**Port drone: product brief**

**Who needs it and why**
- Terminal operators and harbour masters, who order from our catalogue, want to look over quays, container stacks and ships' sides without ladders or boats.
- The product is a battery multicopter that carries its own cameras. It lifts no cargo.

**What it must do**
- Hover for 0.37 h (22 minutes) on a charge, at about 900 W.
- Weigh 6.3 kg at take-off.
- Have full thrust of at least 1.7 times its weight, for gusts.
- See obstacles ahead with their distance, and measure its height above deck or water.
- Send a steady live picture that can look from straight down to 25° up and 130° to each side, and stay level while the aircraft banks 35°.
- Take a firm landing at 0.7 m/s without damage.

**Where it works**
- Outdoors, in salt water spray.
- From flat pads. With blades turning it stays within a circle 1.7 m across, and it is no more than 450 mm high.
- Its battery is 22.2 V nominal, to suit the chargers that buyers own.

**Handling**
- One person changes the battery without tools.
- The electronics can be reached without taking the frame apart.
- The rotors can be inhibited at the aircraft and from the ground.

**Making and price**
- 120 a year.
- A middle-priced product: buyers compare prices, but a failure over water costs them more.
- We are a small precision workshop. We can't lay up composites, and this volume doesn't pay for moulds.

---

**What 22 minutes asks for**

900 W for 0.37 h is 333 Wh. If I use 78% of a charge, the pack must hold 427 Wh. On the brief's figures six lithium cells of 20 Ah in series would do, with 22.2 V and 444 Wh. But the aircraft weighs more than 6.3 kg and hovers at about 1,160 W, on which they would last 18 minutes. So the cells are of 25 Ah. They have the same size and weight at a higher price, hold 555 Wh and last 22.4 minutes. The cells alone weigh 6 × 330 g = 1.98 kg, so the pack decides the layout.

The other load cases are full thrust, a landing at 0.7 m/s, which I estimate at 10 g, and vibration at rotor speed.

**Four rotors, and how large**

The motors stand 500 mm from the centre and turn 508 mm propellers. The tips sweep a circle of 2 × (500 + 254) = 1,508 mm.

The 1.7 m circle would also hold 610 mm propellers on 545 mm arms. They would hover at about 37 turns a second, which is 74 blade passes, and the longer arms' first modes would fall to about 70 Hz upright and 79 Hz sideways. The blades would shake the arms in every hover.

Six 508 mm rotors would fit too. Each extra arm with its motor adds about 0.5 kg, so hover power changes by (8.5/7.5)^1.5 × √(4/6) = 0.985. That gains only about 0.3 minutes and adds a kilogram.

**Thrust and torque at each rotor**

Each motor drives its propeller directly. Full thrust is 34 N at 4,600 rpm. The motor's peak of 0.95 N·m is 458 W there, against an ideal 281 W for this disc, so the propeller must reach 61% efficiency. A thrust stand must confirm that. Hover takes 54% of the thrust and so about 0.51 N·m, against 0.75 N·m rated.

Each motor leans 5° about its arm. In hover this adds 18.3 N × sin 5° × 0.5 m = 0.80 N·m of yaw to the rotor's own torque, and costs 0.4% of lift.

The propeller is screwed to the bell that carries the magnets, so drive torque bypasses the shaft. The 8 mm shaft runs in two sealed bearings, and a clip under the lower one takes the thrust. Air and water pass freely through the motor. Only the bearings' seals and the varnish on the windings keep salt out.

**Arms that stay clear of rotor speed**

The rotors turn 52 to 56 times a second in hover and 77 at full thrust. The arm is a bought high-modulus carbon tube, 25 × 21 mm, free for 336 mm beyond its outer clamp. Its stiffness is 3 × 180,000 × 9,628 / 336³ = 137 N/mm. With 0.4 kg at the tip that is 93 Hz, or about 85 Hz once the root gives a little. An aluminium tube of the same section would come to 58 Hz, close to hover speed. The 85 Hz is only 10% above full-thrust speed and the root's give is my estimate, so a mounted arm must be tapped and measured before release, and stiffened if it comes out lower.

Two split clamps, 38 mm apart, grip a turned sleeve bonded on each tube. At full thrust the inner clamp reacts 34 × 340 / 38 = 304 N.

**One dry bay between two plates**

A moulded shell would need a mould, and we can't lay up carbon plates. I use two 2 mm plates of 6061 aluminium, 34 mm apart, with a printed nylon wall between two foam gaskets. Inside sit the distribution board, flight controller, data radio and control receiver. Most leads enter through tight split grommets, and a membrane vent lets the barometer follow the outside pressure.

Outside the bay an aluminium web along each side joins the plates, so that the frame resists twist as a box. It is a 6 mm bar, milled down to 2 mm between its screws. A box's give in twist goes with length over thickness: 2 × 194 / 2 = 194 for the plates and 2 × 36 / 2 = 36 for the webs. Webs of 3 mm would take only 12 off that 230, or 5%, and the hatch's opening makes the plates' share larger still.

**Pack on top, cameras below and ahead**

A pack under the belly would take the place of the camera and the radar altimeter, which both need to see down. So the pack lies on a tray above the frame. Four pegs locate it and two buckled straps hold it.

The nose holds a stereo camera pair and a computer, whose heat leaves through a metal bridge to a finned sink on each side. The nose's front corners stay about 47 mm from the blade tips.

The gimbal camera hangs on four silicone dampers, with loose catch posts in case one tears. Its three hollow-shaft motors drive directly, and the cables run through them. The roll motor carries 79 g about 2 mm off its axis, which is 1.6 N·mm against 30 N·mm rated.

The skids stand 330 mm apart on legs splayed by 20°. Level, the camera ball clears the ground by 35 mm. The legs do cross its view at some pan angles.

**Processes for 120 a year**

- Plates, tray and links are laser-cut. The mill chamfers the large sheets and pockets the two frame plates.
- Clamps, side webs, motor mounts and heat sinks are milled; motor bases, bells, shafts and sleeves are turned.
- The nose, gimbal pod, radar housing, leg sockets and pack case are printed in PA12 powder, which needs no mould but needs ways out for loose powder.
- Carbon tubes, cells, propellers, bearings, wound stators, gimbal motors and all electronics but the distribution board are bought.
- Plates, clamps, sleeves and side webs are anodised, and screws are A4 stainless steel. The motor mounts, bases, bells, hub caps, heat sinks, gimbal links and pan shaft are still bare aluminium in the model, and must be anodised too against the salt.

**Current and cables**

In hover the pack gives about 50 A. At the drives' peak it gives 4 × 27 A and some 4 A for the electronics, 112 A in all. The battery plug is rated for 75 A, and 150 A at peak, so full thrust is for short bursts. Each arm carries a supply pair and a signal lead to a speed controller under its motor. Leads from the mast, beacon and nose hang in drip loops before they enter the bay.

**Assembly and service**

Studs and lower clamp halves go on the lower plate first, then the landing gear with the side webs, the gimbal, the bay wall and the electronics. The finished arms drop on their dowels and are clamped. The upper plate, hatch, tray, nose and pack follow, and the propellers come last.

To reach the electronics, one takes off the pack, four tray screws and ten hatch screws. The clamps have their own bolts, so the upper plate can also come off with the arms still held.

**Check against the brief**

- Mass 6.3 kg: missed. Frame 1.96, gear 0.33, motors 0.95, propellers 0.18, speed controllers 0.13, pack 2.36, avionics 0.42, nose 0.57 and gimbal 0.28 kg make about 7.16 kg, and I allow 0.3 kg for cables. Aluminium plates and the seals are the price of our workshop and the salt air. Nothing cheap takes that much off, so will the buyer accept 7.5 kg, and the power it takes?
- 900 W: missed. 900 × (7.46/6.3)^1.5 is about 1,160 W.
- 22 minutes: not shown. 78% of 555 Wh is 433 Wh, which lasts 22.4 minutes at 1,160 W. The 25 Ah cells give 125 A, just what the flight controller allows. Only 0.2 minutes are left over the brief's 0.37 h, and the 1,160 W is merely scaled from the brief's 900 W, so a hover must be timed. If it falls short, weight must come off.
- Thrust 1.7 times weight: 4 × 34 × cos 5° / 73.2 = 1.85 by calculation, only 9% over; to be tested on the stand.
- Circle of 1.7 m: met, 1,508 mm. Height of 450 mm: met, 389 mm to the strap's free end. Flat pads: met, with 35 mm under the camera ball.
- Camera angles: missed in part. The axes reach 90° down, 40° up and 150° to each side, but the view isn't clear everywhere: the legs and skids cross it to some sides, and straight ahead at 25° up the nose and its cables fill the upper part of the picture. Clearing it means folding legs and a new place for the gimbal, which are still to be designed and aren't in the model: can the buyer live with these blind spots?
- Level picture at 35° of bank: met by the axes when looking at the horizon, missed to the sides at 25° up and steeply down. Looking ahead, the roll goes to 40°. Looking square to the side that dips, the tilt has to make up the bank. A stop at 30° up would fall 5° short, so it goes to 40°, which twists the camera's cable less than looking straight down does. But 25° up on that side takes 25 + 35 = 60°, and straight down on the side that rises takes 90 + 35 = 125°, so the tilt's range must grow by 20° upward and 35° downward. The rear rotor on the side that dips then turns across the view, which the gimbal's new place must also clear.
- Obstacle distance, height and live picture: provided for; to be tested.
- Steady picture: to be tested. With only nylon covers and spacers between the plates' sides, I estimate that the whole frame would twist at about 53 Hz, which is hover speed, and shake. That is why aluminium webs stand there, screwed to both plates. The bay wall and tray should stiffen it too. How far all this lifts the 53 Hz isn't worked out, so a tap test with the webs on must settle it before the first flight.
- Landing at 0.7 m/s: to be tested. I estimate 165 MPa in the tray's ears against a yield of 240. After a harder landing they are the first thing to inspect.
- Salt spray: to be tested, above all on the open motors.
- 22.2 V: met, 6 × 3.7 V. Battery change without tools: met, with two buckles and one plug.
- Electronics within reach: met. The bay opens by its hatch and the nose by its lid. The gimbal must be taken down for its boards, and a motor mount undone for its speed controller.
- Rotors inhibited: missed. There is a button on the aircraft and a radio channel, but both act through the flight controller, so they share one point of failure. Each must also cut the four motor signals directly, through a gate on the distribution board that a lost radio link doesn't trip. Its circuit, and its leads from the button, the receiver and the flight controller, are still to be worked out. The model below doesn't have this gate, which holds up its release.
- Price: not costed. Parts and hours at 120 a year must be added up and set beside rival products' prices before release.

design.py (build123d, millimetres) builds the pieces and their assembly, and ends with product, the parts list, where each made piece names the folder of its shop programs. Its other words: bodies: what moves as one, the first standing still; joins: how the copies of a body hold; joints: a tree, each at 0 in the pose drawn; cables: drawn only; order: each copy with the way it comes from, and how far; show: about six seconds of the product at work; yearly: how many are made in a year; spec: the ratings, loads, sizes and flows of such a product; drives: what moves each axis; tools: tool points with their payload; balances: it walks, flies, swims or balances. Part 1 of 4:

FILE: design.py
"""Port quadcopter: four direct-drive rotors on a two-plate frame, with a sensor nose, a strapped pack and a gimbal camera."""

import math

from build123d import *


# ---------------------------------------------------------------- Layout: the nose points to -y
MOTOR_R = 500
ARM_Z = 252
ARM_ANGLES = (225, 315, 45, 135)  # front right, front left, rear left, rear right
BLADE_ANGLES = (-34, -32, 60, -31)
HANDS = (1, -1, 1, -1)  # 1 turns anticlockwise seen from above
CANT = 5  # each motor leans about its arm, so that its thrust adds to its torque in yaw
M2_CLEAR, M3_CLEAR = 2.4, 3.4
SMALL_PILOT, LARGE_PILOT = 1.7, 2.3  # for tapping screws of 2.2 and 2.9
CLINCH_HOLE, STUD_HOLE = 4.2, 3  # for self-clinching nuts and studs M3
GASKET_T, GASKET_GAP, GASKET_W, LIP_H = 2, 1.4, 4, 1.5  # closed-cell foam, free and squeezed; its width, and the lip that it lies on
UP = (Align.CENTER, Align.CENTER, Align.MIN)
DOWN = (Align.CENTER, Align.CENTER, Align.MAX)


def polar(r, angle):
    return (r * math.cos(math.radians(angle)), r * math.sin(math.radians(angle)))


def on_arm(r, across, angle=45):
    """A place r along an arm and so far to its left."""
    (x, y), (u, v) = polar(r, angle), polar(across, angle + 90)
    return (x + u, y + v)


def four(x, y, cx=0, cy=0):
    return [(cx + x, cy + y), (cx - x, cy + y), (cx - x, cy - y), (cx + x, cy - y)]


# ---------------------------------------------------------------- Centre frame
PLATE_T, SHEET_T = 2, 1.5
DECK_GAP = 34
LOWER_TOP = ARM_Z - DECK_GAP / 2
LOWER_Z = LOWER_TOP - PLATE_T
UPPER_Z = ARM_Z + DECK_GAP / 2
UPPER_TOP = UPPER_Z + PLATE_T
WAIST, EAR_R, EAR_HALF, PLATE_CORNER, EAR_BLEND = 104, 167, 26, 4, 16
TONGUE_ROOT, TONGUE_HALF, TONGUE_END = 70, 52, 176
EDGE_BREAK, HATCH_BREAK, FINGER_D = 0.3, 0.2, 12  # a chamfer on both faces, round each plate and each opening that a finger enters
POCKET_DEPTH, POCKET_CORNER = 1, 5  # lightening pockets in the plates' inner faces, inside the dry bay and clear of its seals, studs and radios
FLOOR_PITCH, TONGUE_XS = 33, (-28, 0, 28)
LOWER_POCKETS = {  # width and length: middles
    (34, 30): [*((0, k * FLOOR_PITCH - 58) for k in range(5)), *four(44.5, 22), (37, -58)],
    (30, 30): [(35, 93), (-35, 93)],
    (40, 26): [(-21, 124), (-21, 153)],
    (25, 30): [(x, -125) for x in TONGUE_XS],
    (25, 22): [(TONGUE_XS[0], -155), (-35, 63)],
}
UPPER_POCKETS = {(25, 46): [(x, -144) for x in TONGUE_XS], (25, 34): [(x, y) for x in TONGUE_XS for y in (113, 150)]}
CLAMP_RS = (122, 160)
CLAMP_T, CLAMP_HALF, CLAMP_BOLT, CLAMP_SPLIT = 8, 23, 19, 0.4
CLAMP_TAP, CLAMP_SEAT = 12, 9.6  # the upper plate's screws, across the arm; the seat of the cap's own bolts, above its axis
CLAMP_SCREWS, DECK_SCREWS = ([on_arm(r, s * v, a) for a in ARM_ANGLES for r in CLAMP_RS for s in (1, -1)] for v in (CLAMP_BOLT, CLAMP_TAP))
DOWEL_D, DOWEL_HOLE, DOWEL_OUT = 3, 3.1, 1.8  # in the inner clamp, for the plate below and the arm above
DOWEL_SEAT = 2.98  # reamed H7, so that every m6 pin is tight in it
DOWELS = [polar(CLAMP_RS[0], a) for a in ARM_ANGLES]
SPACER_D, SPACER_THREAD, POST_L, POST_FLATS, TRAY_POST_L, SWAGE_D = 6, 9, 12, 5.5, 6, 4.6
HATCH_SIZE, HATCH_Y = (96, 193, 8), -12.5  # the way to every board, radio and plug, under the tray
HATCH_T, HATCH_LAP, HATCH_GAP, HATCH_PITCH = 1, 12, 1.5, 48  # it stops on its clinch nuts, which set the gap
HATCH_SCREWS = [(s * (HATCH_SIZE[0] + HATCH_LAP) / 2, k * HATCH_PITCH) for s in (1, -1) for k in (-1, 0, 1)] + four(HATCH_SIZE[0] / 2 - HATCH_SIZE[2], (HATCH_SIZE[1] + HATCH_LAP) / 2, 0, HATCH_Y)
WEB_T, WEB_BOSS, WEB_NOTCH = 2, 7, (36, 3)  # a web along each side; the notch in its top clears the upper plate's grommets
BAY_T, BAY_H, BAY_X, BAY_Y, BAY_END_HALF = 2, DECK_GAP - 2 * GASKET_GAP, 66, 172, 48.5  # the wall round the electrics
PORT_R, PORT_HALF, PORT_D = 96, 15, 19  # its face toward each arm, with a port that an XT60 plug passes
PORT_LEADS = [(3.6, -3, 3.4), (-3.6, -3, 3.4), (0, 4, 2)]  # across, up and diameter: the supply pair and the signal lead
SLEEVE_HOLE, BAY_EYE = SPACER_D + 0.6, 11
GROMMET_HOLE, GROMMET_LIP, GROMMET_GRIP, THIN_LEAD, NOSE_LEAD = 10, 1.2, 0.2, 2.5, 3.5  # each grommet is slit, and tight on its lead

# ---------------------------------------------------------------- Arms and motor mounts; z from the tube's axis
# High-modulus carbon, 180 GPa: with 0.4 kg at its tip an arm's first modes are 85 Hz upright and 95 Hz sideways,
# clear of the rotor's 52 to 56 turns a second in hover, its 77 at full thrust, and the 105 to 112 blade passes in hover.
ARM_D, ARM_BORE, TUBE_WALL, ARM_START, ARM_END = 25, 21, 1, 116, 525
SLEEVE_D, SLEEVE_BORE, SLEEVE_END = 29, 25.2, 240
SLEEVE_L = SLEEVE_END - ARM_START
SLEEVE_OUT = [(14, 0), (SLEEVE_D / 2, 0.5), (SLEEVE_D / 2, 52), (16, 53), (16, 57), (13.8, 89), (13.8, SLEEVE_L - 0.3), (13.5, SLEEVE_L)]
SLEEVE_IN = [(SLEEVE_BORE / 2 + 0.4, 0), (SLEEVE_BORE / 2, 0.4), (SLEEVE_BORE / 2, SLEEVE_L - 0.4), (SLEEVE_BORE / 2 + 0.4, SLEEVE_L)]
SLEEVE_RELIEF = [(SLEEVE_BORE / 2, 54), (14.4, 56), (14.4, 60), (SLEEVE_BORE / 2, 86)]  # under the taper, between the two bonded lands
CROSS_AT = CLAMP_RS[0] - ARM_START
MOUNT_HALF_L, MOUNT_HALF_W, MOUNT_BOLT, COLUMN_R, COLUMN_BLEND = 25, 14.5, 17, 4, 3.2
MOUNT_BOLTS = four(MOUNT_BOLT, MOUNT_BOLT)
SADDLE_D, SADDLE_UNDER, SADDLE_FLOOR, SADDLE_TOP = 59, 13, 14.5, 15.5
CAP_DEPTH, CAP_EAR, CAP_ROUND = 14.5, 5.4, 8
CAP_SLOT_X, CAP_SLOT_W, CAP_SLOT_L = 8.5, 6.5, 22
DRAIN_D, DRAIN_AT = 3, MOTOR_R + CAP_SLOT_X - ARM_START  # under the tube, in the cap's slot
HOUSING_D, HOUSING_WALL, HOUSING_ROOF, HOUSING_REGISTER, MOTOR_SEAT = 56, 1.5, 3.5, 56.2, 28
HOUSING_THREAD, CLIP_ROOM, COUNTERSINK = 7, 14, 6.9
ROOF_Z, AIR_NOTCH = MOTOR_SEAT - HOUSING_ROOF, (16, 7)  # air comes in and water runs out at each side
VENT_D, VENT_R, WIRE_SLOT, WIRE_SLOT_X, PHASE_D = 8.5, 21, 12, 22.5, 3  # the motor's leads are laid in the open slot, outboard
VENT_HOLES = [polar(VENT_R, a) for a in (75, 105, 255, 285)]
BUSH_X, BUSH_SLOT, BUSH_FLANGE, BUSH_WALL, BUSH_L = -8, (26, 12), (29, 15), 1.5, 6  # its bore passes an XT60 plug
ESC_L, ESC_W, ESC_H, ESC_START, ESC_SINK, ESC_WAY = 44, 24, 9.5, 7, 2.5, 25  # it hangs under the housing's roof, and stands out inboard
ESC_SCREWS, MR60, PHASE_PLUG_L = [(-22, 8), (-22, -8)], (21, 8), 10
ESC_Z = ROOF_Z - ESC_H

# ---------------------------------------------------------------- Rotor motor
MOTOR_D, MOTOR_PCD, PILOT_D, PILOT_H = 60, 25, 19, 1.5
SHAFT_D, BEARING_D, BEARING_W = 8, 16, 5  # bearing 688
BASE_D, BASE_T, HUB_D, STATOR_Z, TOWER_TOP = 58, 2, 32, 5.5, 17
STATOR_D, STATOR_BORE, STATOR_H, SLOTS = 52, 20, 10, 12
AIR_GAP, MAGNET_T, MAGNET_Z, MAGNET_H, MAGNET_ARC, POLES = 0.5, 1.5, 5, 11, 20, 14
RING_BORE = STATOR_D + 2 * (AIR_GAP + MAGNET_T)  # the ring's 2 mm wall carries half a pole's flux at about 1.5 T
RING_Z, RING_TOP, BELL_UNDER, BELL_TOP = 3, 18.5, 19, 27.5
SPIGOT_Z = MAGNET_Z + MAGNET_H
TEETH_Z, MAGNET_NOTCH = SPIGOT_Z - 2, 10  # a tooth of the bell stands between each two magnets
NECK_D, PROP_BORE, PROP_PITCH_HOLES = 6, 4, 12
BOSS_R, GRUB_Z = 11, 24.6
VENTS, SPOKE_W, WINDOW_RS, WINDOW_CORNER = 6, 4.5, (14, 25.5), 2.2
WASHER_D, WASHER_T, CLIP_T, CLIP_GROOVE = 10, 0.5, 0.7, 6
WAVE_T, WAVE_FREE = 0.5, 1.1  # the wave washer under the collar, fitted and free; it preloads both bearings
CLIP_Z, COLLAR_Z = -PILOT_H - WASHER_T - CLIP_T, TOWER_TOP + WAVE_T
SHAFT_END, SHAFT_TOP, COLLAR_D, NECK_ROOT = -4.3, 33, 10.4, 0.5
PRESS, BOND = 0.035, 0.05  # on the diameter: interference of a pressed seat, play of a bonded one
SEAT_R, JOURNAL_R = BEARING_D / 2 + 0.011, SHAFT_D / 2 - 0.005  # G7 with retaining compound, and g6: neither ring is pinched, and the shaft slides through
BASE_OUT = [(PILOT_D / 2 - 0.4, -PILOT_H), (PILOT_D / 2 - 0.02, -PILOT_H + 0.4), (PILOT_D / 2 - 0.02, 0), (BASE_D / 2, 0), (BASE_D / 2, BASE_T - 0.5), (BASE_D / 2 - 0.5, BASE_T),
            (HUB_D / 2, BASE_T), (HUB_D / 2, STATOR_Z), ((STATOR_BORE - BOND) / 2, STATOR_Z), ((STATOR_BORE - BOND) / 2, TOWER_TOP - 0.5), (9.6, TOWER_TOP)]
BASE_IN = [(8.3, -PILOT_H), (SEAT_R, -PILOT_H + 0.3), (SEAT_R, BEARING_W - PILOT_H), (7, BEARING_W - PILOT_H),
           (7, TOWER_TOP - BEARING_W), (SEAT_R, TOWER_TOP - BEARING_W), (SEAT_R, TOWER_TOP - 0.3), (8.3, TOWER_TOP)]
RING_OUT = [(MOTOR_D / 2 - 0.3, RING_Z), (MOTOR_D / 2, RING_Z + 0.3), (MOTOR_D / 2, RING_TOP)]
RING_IN = [(RING_BORE / 2, RING_Z), (RING_BORE / 2, RING_TOP - 0.4), (RING_BORE / 2 + 0.4, RING_TOP)]
BELL_OUT = [(RING_BORE / 2 - 0.3, TEETH_Z), ((RING_BORE - BOND) / 2, TEETH_Z + 0.4), ((RING_BORE - BOND) / 2, RING_TOP), (MOTOR_D / 2, RING_TOP), (MOTOR_D / 2, 19.7), (29, 20.7),
            (14, 22), (BOSS_R, 22), (BOSS_R, BELL_TOP - 0.4), (BOSS_R - 0.4, BELL_TOP)]
BELL_IN = [(26.7, TEETH_Z), (26.7, BELL_UNDER), (NECK_D / 2 + 1, BELL_UNDER), (NECK_D / 2, BELL_UNDER + 0.6), (NECK_D / 2, BELL_TOP)]
SHAFT_OUT = [(3.6, SHAFT_END), (JOURNAL_R, SHAFT_END + 0.4), (JOURNAL_R, CLIP_Z), (CLIP_GROOVE / 2, CLIP_Z), (CLIP_GROOVE / 2, CLIP_Z + CLIP_T + 0.05), (JOURNAL_R, CLIP_Z + CLIP_T + 0.05),
             (JOURNAL_R, COLLAR_Z), (COLLAR_D / 2, COLLAR_Z), (COLLAR_D / 2, BELL_UNDER), (NECK_D / 2 + NECK_ROOT, BELL_UNDER), ((NECK_D + PRESS) / 2, BELL_UNDER + NECK_ROOT),
             ((NECK_D + PRESS) / 2, BELL_TOP - 0.9), (2.6, BELL_TOP - 0.5),
             (PROP_BORE / 2 - 0.02, BELL_TOP - 0.5), (PROP_BORE / 2 - 0.02, SHAFT_TOP - 0.4), (1.6, SHAFT_TOP)]
MOTOR_SCREWS = [polar(MOTOR_PCD / 2, 45 + 90 * k) for k in range(4)]
PROP_SCREWS = [(PROP_PITCH_HOLES / 2, 0), (-PROP_PITCH_HOLES / 2, 0)]
PROP_D, PROP_PITCH, PROP_HUB_D, PROP_HUB_H, PROP_CAP_D, TIP_DROOP = 508, 152, 24, 7, 22, 3  # 20 x 6 inch
BLADE = [(9, 14, 5, 0), (28, 19, 4.6, 11), (56, 33, 3.9, 18), (100, 50, 3.5, None), (140, 41, 2.8, None), (185, 31, 2.2, None), (225, 21, 1.6, None), (245, 14, 1.2, None), (PROP_D / 2, 7, 0.9, None)]  # radius, chord, thickness, angle at the root

# ---------------------------------------------------------------- Landing gear
GEAR_D, SKID_X, SKID_L, LEG_Y, SPLAY = 16, 165, 420, 48, 20
FOOT_D, FOOT_L, FOOT_END = 28, 30, 4
SKID_Z = FOOT_D / 2
LEG_SPAN = (LOWER_Z - SKID_Z) / math.cos(math.radians(SPLAY))
LEG_TOP_X = SKID_X - LEG_SPAN * math.sin(math.radians(SPLAY))
LEG_START, LEG_END, LEG_BOLT, SOCKET_BOLT = 10, 228, 32, 208  # along the leg from the skid's axis
GEAR_BORE, TEE_D, TEE_L, TEE_TOP, TEE_SEAT = 16.3, 21, 34, 46, 9.9
SOCKET_D, SOCKET_ROOT, SOCKET_MOUTH, SOCKET_FLANGE, SOCKET_SEAT, GUSSET_W = 24, 28, 198, 7, 12, 18
LIMITER_D, LIMITER_FLANGE, LIMITER_T = 5, 9, 0.8  # metal bushes take the screws' preload off the nylon
SOCKET_SCREWS = [(BAY_X, 0), (95, 18), (95, -18)]  # x, and y from the leg
SOCKET_SPACERS = [(sx * x, sy * LEG_Y + y) for x, y in SOCKET_SCREWS for sx, sy in four(1, 1)]
TONGUE_POST = (48, 162)
TAIL_SPACERS = four(*TONGUE_POST)[:2]
WEB_X = SOCKET_SCREWS[1][0]  # the sockets' outer screws hold the side webs
WEB_YS = sorted(y for x, y in SOCKET_SPACERS if x == WEB_X)

# ---------------------------------------------------------------- Pack; y from the aircraft's centre, z from the pack's axis
PACK_R, PACK_Z, PACK_WALL = 63, 317, 1.4
PACK_FRONT, PACK_REAR, FRONT_DOME, REAR_DOME = -81, 130, 34, 50
TRAY_T, TRAY_PAD_T = 2, 1.5  # the tray's ears take the pack's weight in a landing
TRAY_Z = UPPER_TOP + TRAY_POST_L
PACK_FLAT = PACK_Z - (TRAY_Z + TRAY_T + TRAY_PAD_T)
TRAY_HALF, TRAY_FRONT, TRAY_REAR = 52, -85, 131
TRAY_MID, TRAY_SLOT, TRAY_PITCH = (TRAY_FRONT + TRAY_REAR) / 2, (35, 18), (41, 24)
PEG_D, PEG_L = TRAY_SLOT[1] - 0.6, 4.5  # four pegs under the pack stand in the ends of the tray's slots
PEGS = [(s * (TRAY_PITCH[0] - TRAY_SLOT[0] + TRAY_SLOT[1]) / 2, TRAY_MID + row * TRAY_PITCH[1]) for s in (1, -1) for row in (-2.5, 3.5)]
TRAY_POSTS = SOCKET_SPACERS[:4]
TRAY_EAR_L, TRAY_EAR_W, TRAY_EAR_Y = 2 * TRAY_POSTS[0][0] + 10, 22, 42
CELLS, CELL_W, CELL_L, CELL_T, CELL_Y, TAB_OUT = 6, 88, 200, 10, 22, 10
CELL_FOAM, FOAM_PRELOAD, SIDE_FOAM, SIDE_GAP, RIB_YS = 5, 1, 2, 1.7, (-35, 32, 100)  # one foam under the cells and two above leave 6.5 for swelling
CELL_Z = -PACK_FLAT + PACK_WALL + CELL_FOAM
CELL_MID, CELL_TOP, CELL_END = CELL_Z + CELLS * CELL_T / 2, CELL_Z + CELLS * CELL_T, CELL_Y + CELL_L / 2
PRESS_Z, TAB_WAY, TAB_FOAM = CELL_TOP + 2 * CELL_FOAM - FOAM_PRELOAD, 68, (60, 8)
BMS_Y, BMS_SIZE = CELL_END + TAB_OUT, (74, 56)
PACK_SCREWS = [(s * 53, y) for s in (1, -1) for y in (RIB_YS[0], RIB_YS[-1])]
LEAD_X, LEAD_Z, LEAD_D, LEAD_SEAL = 7, -17, 6.5, 8.5  # leads of 10 mm2
LEAD_FACE, LEAD_BOSS, PACK_VENT_Y = PACK_REAR + REAR_DOME + 2, 12, -93
STRAP_Y, STRAP_W, STRAP_T = 66, 25, 1.2
NOTCH_X, NOTCH_ROOT, GUARD_T, GUARD_LEG, GUARD_L = TRAY_HALF - 2, 1.5, 0.8, 2.7, 23  # each strap lies in two notches of the tray, on edge guards

# ---------------------------------------------------------------- Nose; y from its seam, z from its middle
NOSE_W, NOSE_H, NOSE_L, NOSE_WALL, NOSE_CORNER, NOSE_SEAM = 160, 98, 78, 2, 5, -200
NOSE_Z = UPPER_TOP + NOSE_H / 2
LID_L, LID_W, LID_H = 35, 157, 96
LID_SCREWS = four(72, 41)
NOSE_BOLTS = [(s * TONGUE_POST[0], y) for s in (1, -1) for y in (-133, -TONGUE_POST[1])]
EYE_X, EYE_D, EYE_THREAD, EYE_SEAT, EYE_GLASS, EYE_CAMERA, EYE_SQUARE = 38, 30, 20, 4, 14, 20, 14
BEZEL_OUT = [(9, -11), (EYE_THREAD / 2, -10), (EYE_THREAD / 2, -4), (8.9, -4), (8.9, -1.6), (EYE_THREAD / 2, -1.6), (EYE_THREAD / 2, 0), (EYE_D / 2, 0), (EYE_D / 2, 2), (EYE_D / 2 - 1, 3)]
BEZEL_IN = [(7.5, -11), (7.5, 0), (5, 0), (5, 1.5), (EYE_GLASS / 2 + 0.1, 1.5), (EYE_GLASS / 2 + 0.1, 3)]
SINK_Y, SINK_L, SINK_T, SINK_FLOOR, FIN_PITCH, FIN_T, GROOVES = 37, 62, 3.5, 1.5, 8, 1.6, 11
SINK_H = GROOVES * FIN_PITCH + FIN_T
SINK_PAD, SINK_GASKET, SINK_GAP = (36, 42), 3, 2  # the pad stops on the bridge, and so sets the gasket's squeeze
SINK_SCREWS, SINK_POCKET = four(13, 2 * FIN_PITCH), (18, 34, 4)  # the pad is hollow between its screws
BRIDGE_T, BRIDGE_H, BRIDGE_FRONT, BRIDGE_BACK, BRIDGE_PLAY = 2, 62, 16, 62, 0.5
BRIDGE_HALF, BRIDGE_SCREWS = NOSE_W / 2 - NOSE_WALL - BRIDGE_PLAY, [(62, 0), (-62, 0)]
SINK_BOSS = SINK_GAP + NOSE_WALL + BRIDGE_PLAY
COMPUTER_SIZE, COMPUTER_SCREWS = (100, 60, 32), four(43, 23)
GLANDS, GLAND_Y, NOSE_VENT = (-4, 30, 58), 13, (60, -30)
COMPUTER_PORTS, PORT_DROP = (-4, 28, 42), 16  # 12 V, flight controller, Ethernet

# ---------------------------------------------------------------- Gimbal; from the ball's centre
BALL = (42, 140, 58)
BALANCE = 8  # pan and roll axes lie so far toward the tilt motor, near the centre of mass of what rolls
BALL_R, DRUM_HALF, DRUM_EDGE, CHEEK_END, SHELL_WALL = 22.5, 14, 21.8, 35, 1.4
GIMBAL_D, GIMBAL_H, GIMBAL_PCD, GIMBAL_BORE, SEAT_T = 28, 13, 20, 5, 2
GIMBAL_HOLES = [polar(GIMBAL_PCD / 2, a) for a in (60, 180, 300)]
TILT_SEAT = DRUM_HALF + GIMBAL_H
ROLL_FACE = 31
ROLL_SEAT = ROLL_FACE + GIMBAL_H
PAN_FOOT, PAN_FACE = 44, 67
PAN_SEAT = PAN_FACE + GIMBAL_H
PAN_L = PAN_FACE - PAN_FOOT
FOOT_HOLES = [polar(6, a) for a in (60, 180, 300)]
PAN_OUT = [(7.7, 0), (8, 0.3), (8, 4), (3.5, 4), (3.5, PAN_L - SEAT_T), (15, PAN_L - SEAT_T), (15, PAN_L)]
PAN_IN = [(GIMBAL_BORE / 2, 0), (GIMBAL_BORE / 2, PAN_L)]
LINK_T, BEND_R, LINK_W, LINK_PAD, LINK_CABLE, LINK_HOLE = 2.5, 2.5, 12, 27, 13, 6
ROLL_STOP, STOP_R, STOP_L, LUG_W = 43, 17.5, 18, 4  # a pin in the pan link meets two lugs of the roll link, so many degrees each way
LUG_ANGLE = ROLL_STOP + math.degrees(math.asin((LUG_W + DOWEL_D) / 2 / STOP_R))
PAN_LINK = dict(reach=ROLL_SEAT, drop=PAN_FOOT, pad=20, holes=FOOT_HOLES, lugs=[], ears=[(90, 8)])
ROLL_LINK = dict(reach=TILT_SEAT - BALANCE, drop=ROLL_FACE, pad=LINK_PAD, holes=GIMBAL_HOLES, lugs=[(180 + s * LUG_ANGLE, LUG_W) for s in (1, -1)], ears=[])
MOTOR_BUNDLE, CAMERA_BUNDLE, PAN_LEAD = 1.8, 1.4, (0, 6)  # seven wires of 0.6; fine coaxial wires; where the pan motor's own bundle goes down
LENS_SEAT, LENS_GLASS, CAMERA_HALF, CAMERA_L = 19.5, 16, 7, 12
CAMERA_SCREWS, SHELL_SCREWS = [(4, 4), (4, -4)], [(0, 17.6), (0, -17.6)]
POD_AT, POD_TOP, POD_WALL = (22, BALL[1]), (84, 56, 10), 1.6
DAMPER_GAP, DAMPER_HOLE, HANGER_POST_L = 16, 8, 15
HANGER_Z = LOWER_Z - HANGER_POST_L - SHEET_T
POD_Z = HANGER_Z - DAMPER_GAP - SHEET_T
POD_H = POD_Z - (BALL[2] + PAN_FACE - 2)
DAMPER_X, DAMPER_Y, CATCH_X, EAR_W = 33, 37, 18, 15
DAMPERS, CATCHES, HANGER_POSTS, POD_SCREWS = four(DAMPER_X, DAMPER_Y), four(CATCH_X, DAMPER_Y), four(14, 25), four(35, 21)
CATCH_D, CATCH_L, CATCH_HOLE, CATCH_WASHER = 5, 20, 9, (12, 3.2, 1)  # loose in the pod's plate; they take the pod after 2.5 of the dampers' stretch
POD_LEADS, POD_LEAD_Y = (-15, 0, 15), -16  # 12 V, flight controller, Ethernet
ENCODER_SIZE, ENCODER_Y, ENCODER_PORTS = (44, 30, 10), 7, [(15, 2), (15, 15), (-18, 10)]  # Ethernet, camera, gimbal controller
CONTROLLER_X, CONTROLLER_Z, CONTROLLER_PLUGS = -10, -50, [(-14, 0), (-5, -14), (5, -14), (0, 14)]  # motors, 12 V, flight controller, encoder
CONTROLLER_SCREWS = four(15.25, 15.25)  # 30.5 mm square

BOARD_HALF, BOARD_DIAGONAL, BOARD_T, BOARD_POST = 50, 51, 1.6, 4
BOARD_CORNER = BOARD_DIAGONAL * math.sqrt(2) - BOARD_HALF
BOARD_OUTLINE = [(BOARD_HALF, -BOARD_CORNER), (BOARD_HALF, BOARD_CORNER), (BOARD_CORNER, BOARD_HALF), (-BOARD_CORNER, BOARD_HALF),
                 (-BOARD_HALF, BOARD_CORNER), (-BOARD_HALF, -BOARD_CORNER), (-BOARD_CORNER, -BOARD_HALF), (BOARD_CORNER, -BOARD_HALF)]
BOARD_HOLES = four(22.5, 22.5)  # 45 mm square
BOARD_Z = LOWER_TOP + BOARD_POST
BOARD_TOP = BOARD_Z + BOARD_T
OUTLET_R, OUTLET_PIN, XT60, AS150 = 42, 3.6, (15.6, 8.3), (30, 15)  # the pins' place and half their pitch; width and height of the plugs
TERMINAL_X, INLET_Y, TERMINAL, LUG_T, LUG_D, LUG_L = 8, 38, (10, 10, 9), 1.5, 8, 20
TERMINAL_PINS, TERMINAL_HOLE, TERMINAL_THREAD = [((i - 1.5) * 2.54, (j - 1.5) * 2.54) for i in range(4) for j in range(4)], 1.45, 7.5
TERMINALS = [(TERMINAL_X, INLET_Y), (-TERMINAL_X, INLET_Y)]  # plus, minus
NOSE_JACK, PILOT_JACK, RADIO_JACK, SIDE_JACK = -10, 3, 16, 10  # along the board's front edge; from the middle of its sides
DECK_Z, PAD_T = BOARD_TOP + POST_L, 2
PILOT_Z = DECK_Z + SHEET_T + PAD_T
AUTOPILOT_SIZE = (37, 56, 11)
RADIO_AT, RADIO_SIZE, RADIO_EARS = (12, -92), (48, 28, 10), [(28, 0), (-28, 0)]
RADIO_SIDES, RADIO_TOPS = [(0, 14), (12, 14)], [(18, -7), (9, 7), (19, 7)]  # flight controller, 12 V; computer, encoder, antenna
RECEIVER_AT, RECEIVER_SIZE, RECEIVER_TOPS = (-32, -74), (22, 34, 8), [(0, 10), (0, -10)]
BUTTON_AT = (-84, 0)
MAST_AT, BEACON_AT, FOOT_SCREW = (94, 102), (101, -101), 8
MAST_D, MAST_Z, MAST_TOP, PUCK_D = 10, 19, 66, 30
MAST_SPIGOT = MAST_D / 2 - TUBE_WALL - 0.15  # radius; bonded in the tube's raw bore
MAST_FOOT_OUT = [(11.5, 0), (11.5, 5), (11, 5.5), (6, 5.5), (6, MAST_Z), (MAST_SPIGOT, MAST_Z), (MAST_SPIGOT, MAST_Z + 13.5), (3.4, MAST_Z + 14)]
WHIP_AT, STUB_AT, ANTENNA_HOLE = (114, 140), (-40, -100), 6.4
BELLY_Y, BELLY_H, BELLY_TOP, BELLY_BOTTOM, BELLY_EAR = 22, 37, (84, 110, 12), (56, 74, 10), 3
BELLY_SCREWS, RADAR_SCREWS = four(47, 22), [(0, 25), (0, -25)]
NOSE_GROMMETS = [(x, -150) for x in (-4, 13, 30)]
LOWER_GROMMETS = [(26, 64), *((POD_AT[0] + x, POD_AT[1]) for x in POD_LEADS)]
UPPER_GROMMETS = [(92, SIDE_JACK), (92, -SIDE_JACK)]
WALL_LEAD_Z, COAX_Y, BAY_VENT_Y = 246, 145, 24
MEMBRANE_D, BAY_MEMBRANE_D, BAY_VENT_D = 12, 27, 19  # the barometer breathes through the bay's vent, which is wide so that it doesn't lag
PANEL_SCREW, PANEL_L, PLUG_L = 20, 24, 22
TAIL_RIB = 12  # across the wall's tail both lips are this deep, and lead the battery plug's push and pull to the spacers
RADIO_STUDS = [(RADIO_AT[0] + x, RADIO_AT[1] + y) for x, y in RADIO_EARS]
HANGER_STUDS = [(POD_AT[0] + x, POD_AT[1] + y) for x, y in HANGER_POSTS]
BELLY_STUDS = [(x, BELLY_Y + y) for x, y in BELLY_SCREWS]
BAY_POSTS = TRAY_POSTS + TAIL_SPACERS + NOSE_BOLTS
BAY_QUARTER = [(BAY_X, LEG_Y), on_arm(PORT_R, -PORT_HALF), on_arm(PORT_R, PORT_HALF), (BAY_END_HALF, BAY_Y)]


# ================================================================ Shared sketches and bodies
def turned(outside, inside=()):
    """A body of revolution about z from its outer and inner lines (radius, z), both rising."""
    back = list(inside)[::-1] or [(0, outside[-1][1]), (0, outside[0][1])]
    with BuildPart() as part:
        with BuildSketch(Plane.XZ):
            Polygon(*outside, *back, align=None)
        revolve(axis=Axis.Z)
    return part.part


def tube(d, bore, length):
    with BuildPart() as part:
        with BuildSketch():
            Circle(d / 2)
            Circle(bore / 2, mode=Mode.SUBTRACT)
        extrude(amount=length)
    return part.part


def all_round(quarter):
    """A closed line, symmetric both ways, from its corners in the first quadrant."""
    half = quarter + [(-x, y) for x, y in reversed(quarter)]
    return half + [(-x, -y) for x, y in half]


def band(line, width, eyes, eye_d, bore):
    """A strip along the edge of a sketch, with an eye round each screw or post."""
    with BuildSketch() as strip:
        offset(line, width / 2, mode=Mode.ADD)
        offset(line, -width / 2, mode=Mode.SUBTRACT)
        with Locations(*eyes):
            Circle(eye_d / 2)
            Circle(bore / 2, mode=Mode.SUBTRACT)
    return strip.sketch


def rims(plate):
    """On both faces of a flat piece, the edges of its outline and of the openings that a finger enters."""
    return [edge for face in plate.faces().filter_by(Axis.Z) for wire in face.wires() if wire.length > math.pi * FINGER_D for edge in wire.edges()]


def pocket_plan(pockets):
    with BuildSketch() as plan:
        for size, middles in pockets.items():
            with Locations(*middles):
                RectangleRounded(*size, POCKET_CORNER)
    return plan.sketch


def plate_outline(lobe=False):
    """Waist, four ears along the arms, and a tongue at each end."""
    lean = EAR_HALF * math.sqrt(2)
    points = all_round([(WAIST, WAIST - lean), on_arm(EAR_R, -EAR_HALF), on_arm(EAR_R, EAR_HALF), (TONGUE_ROOT, TONGUE_ROOT + lean), (TONGUE_HALF, TONGUE_END)])
    if lobe:
        points[2:3] = [on_arm(EAR_R, 6), on_arm(EAR_R + 22, 10), on_arm(EAR_R + 22, EAR_HALF)]
    with BuildSketch() as sketch:
        Polygon(*points, align=None)
        roots = four(WAIST, WAIST - lean) + four(TONGUE_ROOT, TONGUE_ROOT + lean)
        for radius, corners in ((EAR_BLEND, roots), (PLATE_CORNER, [p for p in points if min(math.dist(p, q) for q in roots) > 1])):
            fillet([v for v in sketch.vertices() if min(math.dist((v.X, v.Y), p) for p in corners) < 0.01], radius)
        with Locations(*SOCKET_SPACERS, *TAIL_SPACERS, *NOSE_BOLTS):
            Circle(M3_CLEAR / 2, mode=Mode.SUBTRACT)
    return sketch.sketch


# ================================================================ Centre frame
def make_lower_plate():
    """The bay's floor: flush studs and tight grommets fill all its holes there."""
    with BuildPart() as plate:
        extrude(plate_outline(lobe=True), PLATE_T)
        chamfer(rims(plate), EDGE_BREAK)
        extrude(Pos(0, 0, PLATE_T) * pocket_plan(LOWER_POCKETS), -POCKET_DEPTH, mode=Mode.SUBTRACT)
        with Locations(*CLAMP_SCREWS):
            Hole(M3_CLEAR / 2)
        with Locations(*DOWELS):
            Hole(DOWEL_HOLE / 2)
        with Locations(*BOARD_HOLES, *BELLY_STUDS, *HANGER_STUDS, *RADIO_STUDS):
            Hole(STUD_HOLE / 2)
        with Locations(*NOSE_GROMMETS, *LOWER_GROMMETS):
            Hole(GROMMET_HOLE / 2)
        with Locations(WHIP_AT, STUB_AT):
            Hole(ANTENNA_HOLE / 2)
    return plate.part


def foot_screws(at, angle):
    return [(at[0] + x, at[1] + y) for x, y in (polar(FOOT_SCREW, angle), polar(-FOOT_SCREW, angle))]


def hatch_plan(lap):
    width, length, corner = HATCH_SIZE
    with BuildSketch() as plan, Locations((0, HATCH_Y)):
        RectangleRounded(width + 2 * lap, length + 2 * lap, corner + lap)
    return plan.sketch


def make_upper_plate():
    with BuildPart() as plate:
        extrude(plate_outline(), PLATE_T)
        extrude(hatch_plan(0), PLATE_T, mode=Mode.SUBTRACT)
        chamfer(rims(plate), EDGE_BREAK)
        extrude(pocket_plan(UPPER_POCKETS), POCKET_DEPTH, mode=Mode.SUBTRACT)
        with Locations(*DECK_SCREWS, *foot_screws(MAST_AT, 45), *foot_screws(BEACON_AT, -45)):
            Hole(M3_CLEAR / 2)
        with Locations(*HATCH_SCREWS):
            Hole(CLINCH_HOLE / 2)
        with Locations(*UPPER_GROMMETS):
            Hole(GROMMET_HOLE / 2)
        with Locations(BUTTON_AT):
            Hole(5.2)
    return plate.part


def make_hatch():
    with BuildPart() as hatch:
        extrude(hatch_plan(HATCH_LAP), HATCH_T)
        chamfer(rims(hatch), HATCH_BREAK)
        with Locations(*HATCH_SCREWS):
            Hole(M3_CLEAR / 2)
    return hatch.part


def make_hatch_gasket():
    with BuildPart() as gasket:
        extrude(band(hatch_plan(HATCH_LAP / 2), GASKET_W, HATCH_SCREWS, BAY_EYE, SLEEVE_HOLE), GASKET_T)
    return gasket.part


def make_spacer():
    with BuildPart() as spacer:
        Cylinder(SPACER_D / 2, DECK_GAP, align=UP)
        with Locations(Plane.XY.offset(DECK_GAP), Plane(origin=(0, 0, 0), z_dir=(0, 0, -1))):
            Hole(1.5, SPACER_THREAD)
    return spacer.part


def make_post(length):
    return make_nut(3, POST_FLATS, length)


def make_nose_spacer():
    return tube(SPACER_D, M3_CLEAR, DECK_GAP)


def make_tray_post():
    """Its spigot is swaged in the tray."""
    top = TRAY_POST_L + TRAY_T
    return turned([(SPACER_D / 2, 0), (SPACER_D / 2, TRAY_POST_L), (SWAGE_D / 2 + 0.02, TRAY_POST_L), (SWAGE_D / 2 + 0.02, top - 0.4), (SWAGE_D / 2 - 0.38, top)], [(1.6, 0), (1.6, top)])


def make_side_web():
    """A bar between the plates, pocketed in its inner face between its screws, which lie on x = 0."""
    with BuildPart() as web:
        with BuildSketch():
            SlotCenterToCenter(WEB_YS[-1] - WEB_YS[0], SPACER_D, rotation=90)
            for a, b in zip(WEB_YS, WEB_YS[1:]):
                with Locations((SPACER_D / 2 - WEB_T, (a + b) / 2)):
                    Rectangle(SPACER_D, b - a - WEB_BOSS, align=(Align.MAX, Align.CENTER), mode=Mode.SUBTRACT)
        extrude(amount=DECK_GAP)
        with Locations((0, 0, DECK_GAP)):
            Box(2 * SPACER_D, *WEB_NOTCH, align=DOWN, mode=Mode.SUBTRACT)
        for z, way in ((0, UP), (DECK_GAP, DOWN)):
            with Locations(*[(0, y, z) for y in WEB_YS]):
                Cylinder(1.5, SPACER_THREAD, align=way, mode=Mode.SUBTRACT)
    return web.part


def bay_plan(width, eye):
    with BuildSketch() as line:
        Polygon(*all_round(BAY_QUARTER), align=None)
        fillet(line.vertices(), 3)
    return band(line.sketch, width, BAY_POSTS, eye, SLEEVE_HOLE)


def on_wall(x, y, z, facing):
    """A plane on the bay wall's inner face, looking out; x and y lie on the wall's middle."""
    out = Vector(polar(1, facing))
    return Plane(origin=Vector(x, y, z) - out * BAY_T / 2, x_dir=Vector(polar(1, facing + 90)), z_dir=out)


TAIL_TAPER = (BAY_QUARTER[2][0] - BAY_END_HALF) / (BAY_Y - BAY_QUARTER[2][1])
ARM_PORTS = [on_wall(*polar(PORT_R, a), ARM_Z, a) for a in ARM_ANGLES]
WALL_PORTS = [on_wall(BAY_X, SIDE_JACK, WALL_LEAD_Z, 0), on_wall(BAY_X, -SIDE_JACK, WALL_LEAD_Z, 0), on_wall(-BAY_X, BUTTON_AT[1], WALL_LEAD_Z, 180),
              on_wall(BAY_END_HALF + TAIL_TAPER * (BAY_Y - COAX_Y), COAX_Y, WALL_LEAD_Z, math.degrees(math.atan(TAIL_TAPER)))]
BAY_VENT, BAY_TAIL = on_wall(-BAY_X, BAY_VENT_Y, ARM_Z, 180), on_wall(0, BAY_Y, ARM_Z, 90)


def make_bay_wall():
    """One closed wall between two gaskets. Its sleeves locate the spacers and keep their screws out of the bay."""
    foot = LOWER_TOP + GASKET_GAP
    with BuildSketch() as lip:
        add(bay_plan(GASKET_W, BAY_EYE))
        with Locations((0, BAY_Y)):
            Rectangle(2 * TONGUE_POST[0], TAIL_RIB, align=(Align.CENTER, Align.MAX))
        with Locations(*TAIL_SPACERS):
            Circle(SLEEVE_HOLE / 2, mode=Mode.SUBTRACT)
    with BuildPart() as wall:
        extrude(Pos(0, 0, foot) * bay_plan(BAY_T, BAY_EYE - 1.6), BAY_H)
        for z in (foot, foot + BAY_H - LIP_H):
            extrude(Pos(0, 0, z) * lip.sketch, LIP_H)
        with Locations(*[(x, y, foot) for x, y in BAY_POSTS]):
            Cone(SLEEVE_HOLE / 2 + 0.5, SLEEVE_HOLE / 2, 0.5, align=UP, mode=Mode.SUBTRACT)
        for d, ports in ((PORT_D, ARM_PORTS), (GROMMET_HOLE, WALL_PORTS), (BAY_VENT_D, [BAY_VENT])):
            with Locations(*ports):
                Cylinder(d / 2, BAY_T, align=UP, mode=Mode.SUBTRACT)
        with Locations(BAY_TAIL.offset(BAY_T)):
            Box(2 * PANEL_SCREW + 12, BAY_H - 2 * LIP_H, BAY_T + 1, align=DOWN)
            Box(AS150[0] + 0.6, AS150[1] + 0.6, 10, mode=Mode.SUBTRACT)
            with Locations((PANEL_SCREW, 0), (-PANEL_SCREW, 0)):
                Cylinder(3.5, 10, align=DOWN)
                Hole(LARGE_PILOT / 2, 8.5)
    return wall.part


def make_bay_gasket():
    with BuildPart() as gasket:
        extrude(bay_plan(GASKET_W, BAY_EYE), GASKET_T)
    return gasket.part


def clamp_half():
    """The two halves stay apart, so that the bolts squeeze the sleeve."""
    with BuildPart() as half:
        with BuildSketch(Plane.YZ):
            with Locations((0, CLAMP_SPLIT)):
                Rectangle(2 * CLAMP_HALF, DECK_GAP / 2 - CLAMP_SPLIT, align=(Align.CENTER, Align.MIN))
            Circle(SLEEVE_D / 2, mode=Mode.SUBTRACT)
        extrude(amount=CLAMP_T / 2, both=True)
    return half.part


def make_arm_clamp():
    """The lower half, tapped through for the plate's screws and the cap's bolts, and reamed for a dowel."""
    with BuildPart() as clamp:
        add(clamp_half())
        with Locations((0, CLAMP_BOLT), (0, -CLAMP_BOLT)):
            Hole(1.5)
        Hole(DOWEL_SEAT / 2)
    return clamp.part


def make_clamp_cap():
    """Its bolts lie sunk under the upper plate, which comes off with the arms still clamped."""
    with BuildPart() as cap:
        add(clamp_half())
        with Locations((0, 0, DECK_GAP / 2)):
            with Locations((0, CLAMP_BOLT), (0, -CLAMP_BOLT)):
                CounterBoreHole(M3_CLEAR / 2, 3, DECK_GAP / 2 - CLAMP_SEAT)
            with Locations((0, CLAMP_TAP), (0, -CLAMP_TAP)):
                Hole(1.5)
    return cap.part


# ================================================================ Arms
def make_root_sleeve():
    with BuildPart() as sleeve:
        add(turned(SLEEVE_OUT, SLEEVE_IN[:2] + SLEEVE_RELIEF + SLEEVE_IN[2:]))
        with Locations(Plane.YZ * Pos(0, CROSS_AT)):
            Cylinder(DOWEL_HOLE / 2, SLEEVE_D, align=DOWN, mode=Mode.SUBTRACT)
    return sleeve.part


def make_arm_tube_ccw():
    """Along z from its root; +x is up on the aircraft. The cable bush's slot sets the motor's cant."""
    canted = Rot(0, 0, CANT) * Plane.YZ.location
    with BuildPart() as arm:
        add(tube(ARM_D, ARM_BORE, ARM_END - ARM_START))
        with Locations(Plane.YZ * Pos(0, CROSS_AT)):
            Cylinder(DOWEL_HOLE / 2, ARM_D, align=DOWN, mode=Mode.SUBTRACT)
        with BuildSketch(canted * Pos(0, MOTOR_R + BUSH_X - ARM_START)):
            SlotOverall(*BUSH_SLOT, rotation=90)
        extrude(amount=ARM_D, mode=Mode.SUBTRACT)
        with Locations(canted * Pos(0, DRAIN_AT)):
            Cylinder(DRAIN_D / 2, ARM_D, align=DOWN, mode=Mode.SUBTRACT)
    return arm.part


def make_arm_tube_cw():
    with BuildPart() as arm:
        add(make_arm_tube_ccw())
        mirror(about=Plane.XZ, mode=Mode.REPLACE)
    return arm.part


def mount_plan(columns):
    with BuildSketch() as plan:
        Rectangle(2 * MOUNT_HALF_L, 2 * MOUNT_HALF_W)
        with Locations(*columns):
            Circle(COLUMN_R)
        fillet([v for v in plan.vertices() if abs(abs(v.Y) - MOUNT_HALF_W) < 0.01 and abs(v.X) < MOUNT_HALF_L - 0.1], COLUMN_BLEND)
    return plan.sketch


def bush_plan(size, inset=0):
    with BuildSketch() as plan, Locations((BUSH_X, 0)):
        SlotOverall(size[0] - 2 * inset, size[1] - 2 * inset)
    return plan.sketch


def make_mount_saddle():
    """A channel through its rim clears the speed controller and drains its floor."""
    with BuildPart() as saddle:
        extrude(Pos(0, 0, CLAMP_SPLIT) * mount_plan(MOUNT_BOLTS), SADDLE_UNDER - CLAMP_SPLIT)
        with Locations((0, 0, SADDLE_UNDER)):
            Cylinder(SADDLE_D / 2, SADDLE_TOP - SADDLE_UNDER, align=UP)
        Cylinder(ARM_D / 2, SADDLE_D, rotation=(0, 90, 0), mode=Mode.SUBTRACT)
        with Locations((0, 0, SADDLE_FLOOR)):
            Cylinder(HOUSING_REGISTER / 2, 2, align=UP, mode=Mode.SUBTRACT)
            Box(SADDLE_D + 2, ESC_WAY, 2, align=UP, mode=Mode.SUBTRACT)
            with Locations(*MOUNT_BOLTS):
                Hole(M3_CLEAR / 2)
        extrude(bush_plan(BUSH_SLOT), SADDLE_FLOOR, mode=Mode.SUBTRACT)
        extrude(Pos(0, 0, SADDLE_FLOOR) * bush_plan(BUSH_FLANGE), -1, mode=Mode.SUBTRACT)
    return saddle.part


def make_mount_cap():
    with BuildPart() as cap:
        with BuildSketch(Plane.YZ) as section:
            with Locations((0, -CLAMP_SPLIT)):
                Rectangle(2 * MOUNT_HALF_W, CAP_DEPTH - CLAMP_SPLIT, align=(Align.CENTER, Align.MAX))
            fillet(section.vertices().group_by(Axis.Y)[0], CAP_ROUND)
        extrude(amount=MOUNT_HALF_L, both=True)
        extrude(Pos(0, 0, -CAP_EAR) * mount_plan(MOUNT_BOLTS), CAP_EAR - CLAMP_SPLIT)
        Cylinder(ARM_D / 2, SADDLE_D, rotation=(0, 90, 0), mode=Mode.SUBTRACT)
        with BuildSketch():
            with Locations((CAP_SLOT_X, 0), (-CAP_SLOT_X, 0)):
                SlotOverall(CAP_SLOT_L, CAP_SLOT_W, rotation=90)
        extrude(amount=-CAP_DEPTH, mode=Mode.SUBTRACT)
        with Locations((0, 0, -CAP_EAR)), Locations(*MOUNT_BOLTS):
            Hole(M3_CLEAR / 2)
            Cylinder(3, CAP_DEPTH, align=DOWN, mode=Mode.SUBTRACT)
    return cap.part


def housing_room():
    with BuildSketch() as room:
        Circle(HOUSING_D / 2 - HOUSING_WALL)
        with Locations(*MOUNT_BOLTS):
            Circle(3.5, mode=Mode.SUBTRACT)
        fillet([v for v in room.vertices() if min(math.dist((v.X, v.Y), p) for p in MOUNT_BOLTS) < 3.6 and math.hypot(v.X, v.Y) > 26], COLUMN_BLEND)
    return room.sketch


def wire_slot():
    with BuildSketch() as slot, Locations((WIRE_SLOT_X + WIRE_SLOT / 2, 0)):
        SlotCenterToCenter(WIRE_SLOT, WIRE_SLOT)
    return slot.sketch


def make_controller_housing():
    """Open below; the motor stands on its roof, and draws air through it."""
    with BuildPart() as housing:
        with Locations((0, 0, SADDLE_FLOOR)):
            Cylinder(HOUSING_D / 2, MOTOR_SEAT - SADDLE_FLOOR, align=UP)
            Box(HOUSING_D, ESC_WAY, ROOF_Z - SADDLE_FLOOR, align=(Align.MAX, Align.CENTER, Align.MIN), mode=Mode.SUBTRACT)
            Box(AIR_NOTCH[0], HOUSING_D + 2, AIR_NOTCH[1], align=UP, mode=Mode.SUBTRACT)
        extrude(Pos(0, 0, SADDLE_FLOOR) * housing_room(), ROOF_Z - SADDLE_FLOOR, mode=Mode.SUBTRACT)
        extrude(wire_slot(), MOTOR_SEAT, mode=Mode.SUBTRACT)
        with Locations((0, 0, MOTOR_SEAT)):
            CounterBoreHole(CLIP_ROOM / 2, PILOT_D / 2, PILOT_H + 0.2)
            with Locations(*VENT_HOLES):
                Hole(VENT_D / 2, HOUSING_ROOF)
            with Locations(*ESC_SCREWS):
                Hole(1.25, HOUSING_ROOF)
        with Locations(*[Plane(origin=(x, y, ROOF_Z), z_dir=(0, 0, -1)) for x, y in MOTOR_SCREWS]):
            CounterSinkHole(M3_CLEAR / 2, COUNTERSINK / 2, HOUSING_ROOF, 90)
        with Locations((0, 0, SADDLE_FLOOR)), Locations(*MOUNT_BOLTS):
            Cylinder(1.5, HOUSING_THREAD, align=UP, mode=Mode.SUBTRACT)
    return housing.part


def make_cable_bush():
    """Lines the cable way, and clocks the mount on its tube."""
    with BuildPart() as bush:
        extrude(bush_plan(BUSH_SLOT, 0.2), -BUSH_L)
        chamfer(bush.edges().group_by(Axis.Z)[0], 0.4)
        extrude(bush_plan(BUSH_FLANGE, 0.2), -1)
        extrude(bush_plan(BUSH_SLOT, BUSH_WALL), -BUSH_L, mode=Mode.SUBTRACT)
    return bush.part


def make_tube_plug():
    r = ARM_BORE / 2
    return turned([(r - 0.6, -9), (r + 0.02, -8), (r + 0.02, 0), (ARM_D / 2, 0), (ARM_D / 2, 1.5), (ARM_D / 2 - 1.5, 3)], [(r - 1.5, -9), (r - 1.5, 1), (0, 1), (0, 3)])

def make_speed_controller():
    """Along +x from the mouth of its socket; its supply and signal leads leave underneath."""
    with BuildPart() as esc:
        with BuildSketch(Plane.XY.offset(-MR60[1] / 2)):
            with Locations((ESC_START + ESC_L / 2, 0)):
                RectangleRounded(ESC_L, ESC_W, 1.5)
        extrude(amount=ESC_H)
        Box(ESC_START, *MR60, align=(Align.MIN, Align.CENTER, Align.CENTER))
        extrude(keyed(MR60[0] - 2.2, MR60[1] - 2.2), 7.2, mode=Mode.SUBTRACT)
        with Locations(*[Plane(origin=(-x, y, -MR60[1] / 2), z_dir=(0, 0, -1)) for x, y in ESC_SCREWS]):
            CounterBoreHole(1.4, 2.6, ESC_SINK, ESC_H)
    return esc.part


# ================================================================ Rotor motor and propeller
def make_motor_base():
    with BuildPart() as base:
        add(turned(BASE_OUT, BASE_IN))
        with Locations(*MOTOR_SCREWS):
            Hole(1.5)
        with Locations(*VENT_HOLES):
            Hole(VENT_D / 2)
        extrude(wire_slot(), BASE_T, mode=Mode.SUBTRACT)
    return base.part


def make_stator_core():
    with BuildPart() as core:
        with BuildSketch():
            Circle(STATOR_D / 2)
            Circle(STATOR_D / 2 - 1.5, mode=Mode.SUBTRACT)
            with PolarLocations(STATOR_D / 2, SLOTS, 180 / SLOTS):
                Rectangle(5, 2, mode=Mode.SUBTRACT)
            with PolarLocations(20, SLOTS):
                Rectangle(10, 4)
            Circle(15.5)
            Circle(STATOR_BORE / 2, mode=Mode.SUBTRACT)
        extrude(amount=STATOR_H)
    return core.part


def make_stator_winding():
    """Twelve coils and the wires that cross over from one to the next."""
    with BuildPart() as coil:
        with BuildSketch(Plane.YZ.offset(16.4)), Locations((0, STATOR_H / 2)):
            RectangleRounded(8.2, STATOR_H + 4.6, 3)
            Rectangle(4, STATOR_H, mode=Mode.SUBTRACT)
        extrude(amount=7)
    with BuildPart() as winding:
        with PolarLocations(0, SLOTS):
            add(coil.part)
        with Locations((0, 0, STATOR_H + 0.5)):
            add(tube(36, 33.6, 1))
    return winding.part


def make_rotor_flux_ring():
    return turned(RING_OUT, RING_IN)


def make_magnet():
    with BuildPart() as magnet:
        with BuildSketch(Plane.XZ), Locations((RING_BORE / 2 - 0.02, MAGNET_Z)):
            Rectangle(MAGNET_T - 0.02, MAGNET_H, align=(Align.MAX, Align.MIN))
        revolve(axis=Axis.Z, revolution_arc=MAGNET_ARC)
    return magnet.part


def bell_windows():
    with BuildSketch() as windows:
        Circle(WINDOW_RS[1])
        Circle(WINDOW_RS[0], mode=Mode.SUBTRACT)
        with PolarLocations(sum(WINDOW_RS) / 2, VENTS):
            Rectangle(16, SPOKE_W, mode=Mode.SUBTRACT)
        fillet(windows.vertices(), WINDOW_CORNER)
    return windows.sketch


def make_motor_bell():
    """Its teeth hold the magnets at their pitch while the glue sets."""
    with BuildPart() as bell:
        add(turned(BELL_OUT, BELL_IN))
        with Locations((0, 0, SPIGOT_Z)), PolarLocations(RING_BORE / 2, POLES, MAGNET_ARC / 2):
            Box(8, MAGNET_NOTCH, SPIGOT_Z - TEETH_Z, align=DOWN, mode=Mode.SUBTRACT)
        extrude(bell_windows(), BELL_TOP, mode=Mode.SUBTRACT)
        with Locations(*PROP_SCREWS):
            Hole(1.5)
        with Locations((0, 0, GRUB_Z)):
            Cylinder(1.5, 2 * BOSS_R, rotation=(90, 0, 0), mode=Mode.SUBTRACT)
    return bell.part


def make_motor_shaft():
    return turned(SHAFT_OUT)


def make_thrust_washer():
    return tube(WASHER_D, SHAFT_D + 0.1, WASHER_T)


def make_wave_washer():
    return tube(COLLAR_D, SHAFT_D + 0.2, WAVE_T)


def blade_section(r, chord, thick, angle):
    """A cambered section with its leading edge toward +y; the blade angle follows from the pitch."""
    angle = math.degrees(math.atan(PROP_PITCH / (2 * math.pi * r))) if angle is None else angle
    camber, rise = 0.04 * chord * (angle > 0), PROP_HUB_H / 2 - TIP_DROOP * (2 * r / PROP_D) ** 2
    stations = ((1, 0.14), (0.75, 0.6), (0.5, 0.92), (0.3, 1), (0.12, 0.8), (0.03, 0.45))
    side = lambda s: [((0.36 - u) * chord, 4 * camber * u * (1 - u) - camber + s * t * thick / 2) for u, t in stations]
    with BuildSketch(Plane.YZ.offset(r) * Pos(0, rise) * Rot(0, 0, angle)) as section:
        with BuildLine():
            Spline(*side(1), (0.36 * chord, -camber), *reversed(side(-1)))
            Line(side(-1)[0], side(1)[0])
        make_face()
    return section.sketch


def make_propeller_ccw():
    with BuildPart() as blade:
        loft([blade_section(*row) for row in BLADE])
    with BuildPart() as propeller:
        Cylinder(PROP_HUB_D / 2, PROP_HUB_H, align=UP)
        with PolarLocations(0, 2):
            add(blade.part)
        Cylinder(PROP_BORE / 2, PROP_HUB_H, align=UP, mode=Mode.SUBTRACT)
        with Locations(*PROP_SCREWS):
            Cylinder(M3_CLEAR / 2, PROP_HUB_H, align=UP, mode=Mode.SUBTRACT)
    return propeller.part


def make_propeller_cw():
    with BuildPart() as propeller:
        add(make_propeller_ccw())
        mirror(about=Plane.XZ, mode=Mode.REPLACE)
    return propeller.part


def make_hub_cap():
    with BuildPart() as cap:
        Cylinder(PROP_CAP_D / 2, SHEET_T, align=UP)
        with Locations(*PROP_SCREWS):
            Hole(M3_CLEAR / 2)
    return cap.part


# ================================================================ Landing gear
def make_leg_tube():
    with BuildPart() as leg:
        add(tube(GEAR_D, GEAR_D - 2 * TUBE_WALL, LEG_END - LEG_START))
        with Locations(*[Plane.YZ * Pos(0, z - LEG_START) for z in (LEG_BOLT, SOCKET_BOLT)]):
            Hole(M3_CLEAR / 2)
    return leg.part


SKID_BOLTS = [s * (LEG_Y + TEE_L / 2 - 4.5) for s in (1, -1)]


def make_skid():
    with BuildPart() as skid:
        Cylinder(GEAR_D / 2, SKID_L)
        Cylinder(GEAR_D / 2 - TUBE_WALL, SKID_L, mode=Mode.SUBTRACT)
        with Locations(*[Plane.YZ * Pos(0, z) for z in SKID_BOLTS]):
            Hole(M3_CLEAR / 2)
    return skid.part


def make_skid_tee():
    """The skid runs along y and the leg up z; both are bonded in and cross-bolted."""
    seats = [(0, 0, LEG_BOLT), (0, SKID_BOLTS[0] - LEG_Y, 0)]
    with BuildPart() as tee:
        Cylinder(TEE_D / 2, TEE_L, rotation=(90, 0, 0))
        Cylinder(TEE_D / 2 - 0.2, TEE_TOP, align=UP)
        with Locations(*seats):
            with Locations((TEE_SEAT + 2, 0, 0), (-TEE_SEAT - 2, 0, 0)):
                Box(4, 7.5, 7.5, mode=Mode.SUBTRACT)
            Cylinder(M3_CLEAR / 2, 2 * TEE_D, rotation=(0, 90, 0), mode=Mode.SUBTRACT)
        Cylinder(GEAR_BORE / 2, TEE_L, rotation=(90, 0, 0), mode=Mode.SUBTRACT)
        with Locations((0, 0, LEG_START)):
            Cylinder(GEAR_BORE / 2, TEE_TOP, align=UP, mode=Mode.SUBTRACT)
        with Locations((0, 0, TEE_TOP)):
            Cone(GEAR_BORE / 2, GEAR_BORE / 2 + 0.6, 0.6, align=DOWN, mode=Mode.SUBTRACT)
    return tee.part


def make_leg_socket():
    """Its top face lies at z = 0, where the leg's axis meets it. The leg is bonded in and cross-bolted; a gusset leads a landing's moment to the inner screw."""
    mouth = Rot(0, -SPLAY, 0) * Pos(0, 0, SOCKET_MOUTH - LEG_SPAN)
    screws = [(x - LEG_TOP_X, y) for x, y in SOCKET_SCREWS]
    with BuildPart() as socket:
        with Locations(mouth):
            Cone(SOCKET_D / 2, SOCKET_ROOT / 2, 42, align=UP)
        split(bisect_by=Plane.XY, keep=Keep.BOTTOM)
        with BuildSketch():
            Polygon(screws[0], (-8, -11), screws[2], screws[1], (-8, 11), align=None)
            offset(amount=5)
        extrude(amount=-SOCKET_FLANGE)
        with BuildSketch(Plane.XZ):
            Polygon((screws[0][0] + 2, -SOCKET_FLANGE), (-3, -22), (4, -22), (4, -SOCKET_FLANGE), align=None)
        extrude(amount=GUSSET_W / 2, both=True)
        with Locations(mouth):
            Cylinder(GEAR_BORE / 2, LEG_END - SOCKET_MOUTH, align=UP, mode=Mode.SUBTRACT)
            Cone(GEAR_BORE / 2 + 0.6, GEAR_BORE / 2, 0.6, align=UP, mode=Mode.SUBTRACT)
            with Locations((0, 0, SOCKET_BOLT - SOCKET_MOUTH)):
                Cylinder(M3_CLEAR / 2, 2 * SOCKET_D, rotation=(0, 90, 0), mode=Mode.SUBTRACT)
                with Locations((SOCKET_SEAT + 4, 0, 0), (-SOCKET_SEAT - 4, 0, 0)):
                    Cylinder(4.5, 8, rotation=(0, 90, 0), mode=Mode.SUBTRACT)
        with Locations(*screws):
            Hole(LIMITER_D / 2, SOCKET_FLANGE)
            with Locations((0, 0, -SOCKET_FLANGE)):
                Cylinder(LIMITER_FLANGE / 2 + 0.3, 20, align=DOWN, mode=Mode.SUBTRACT)
    return socket.part


def make_limiter():
    return turned([(LIMITER_FLANGE / 2, -LIMITER_T), (LIMITER_FLANGE / 2, 0), (LIMITER_D / 2, 0), (LIMITER_D / 2, SOCKET_FLANGE)], [(1.6, -LIMITER_T), (1.6, SOCKET_FLANGE)])
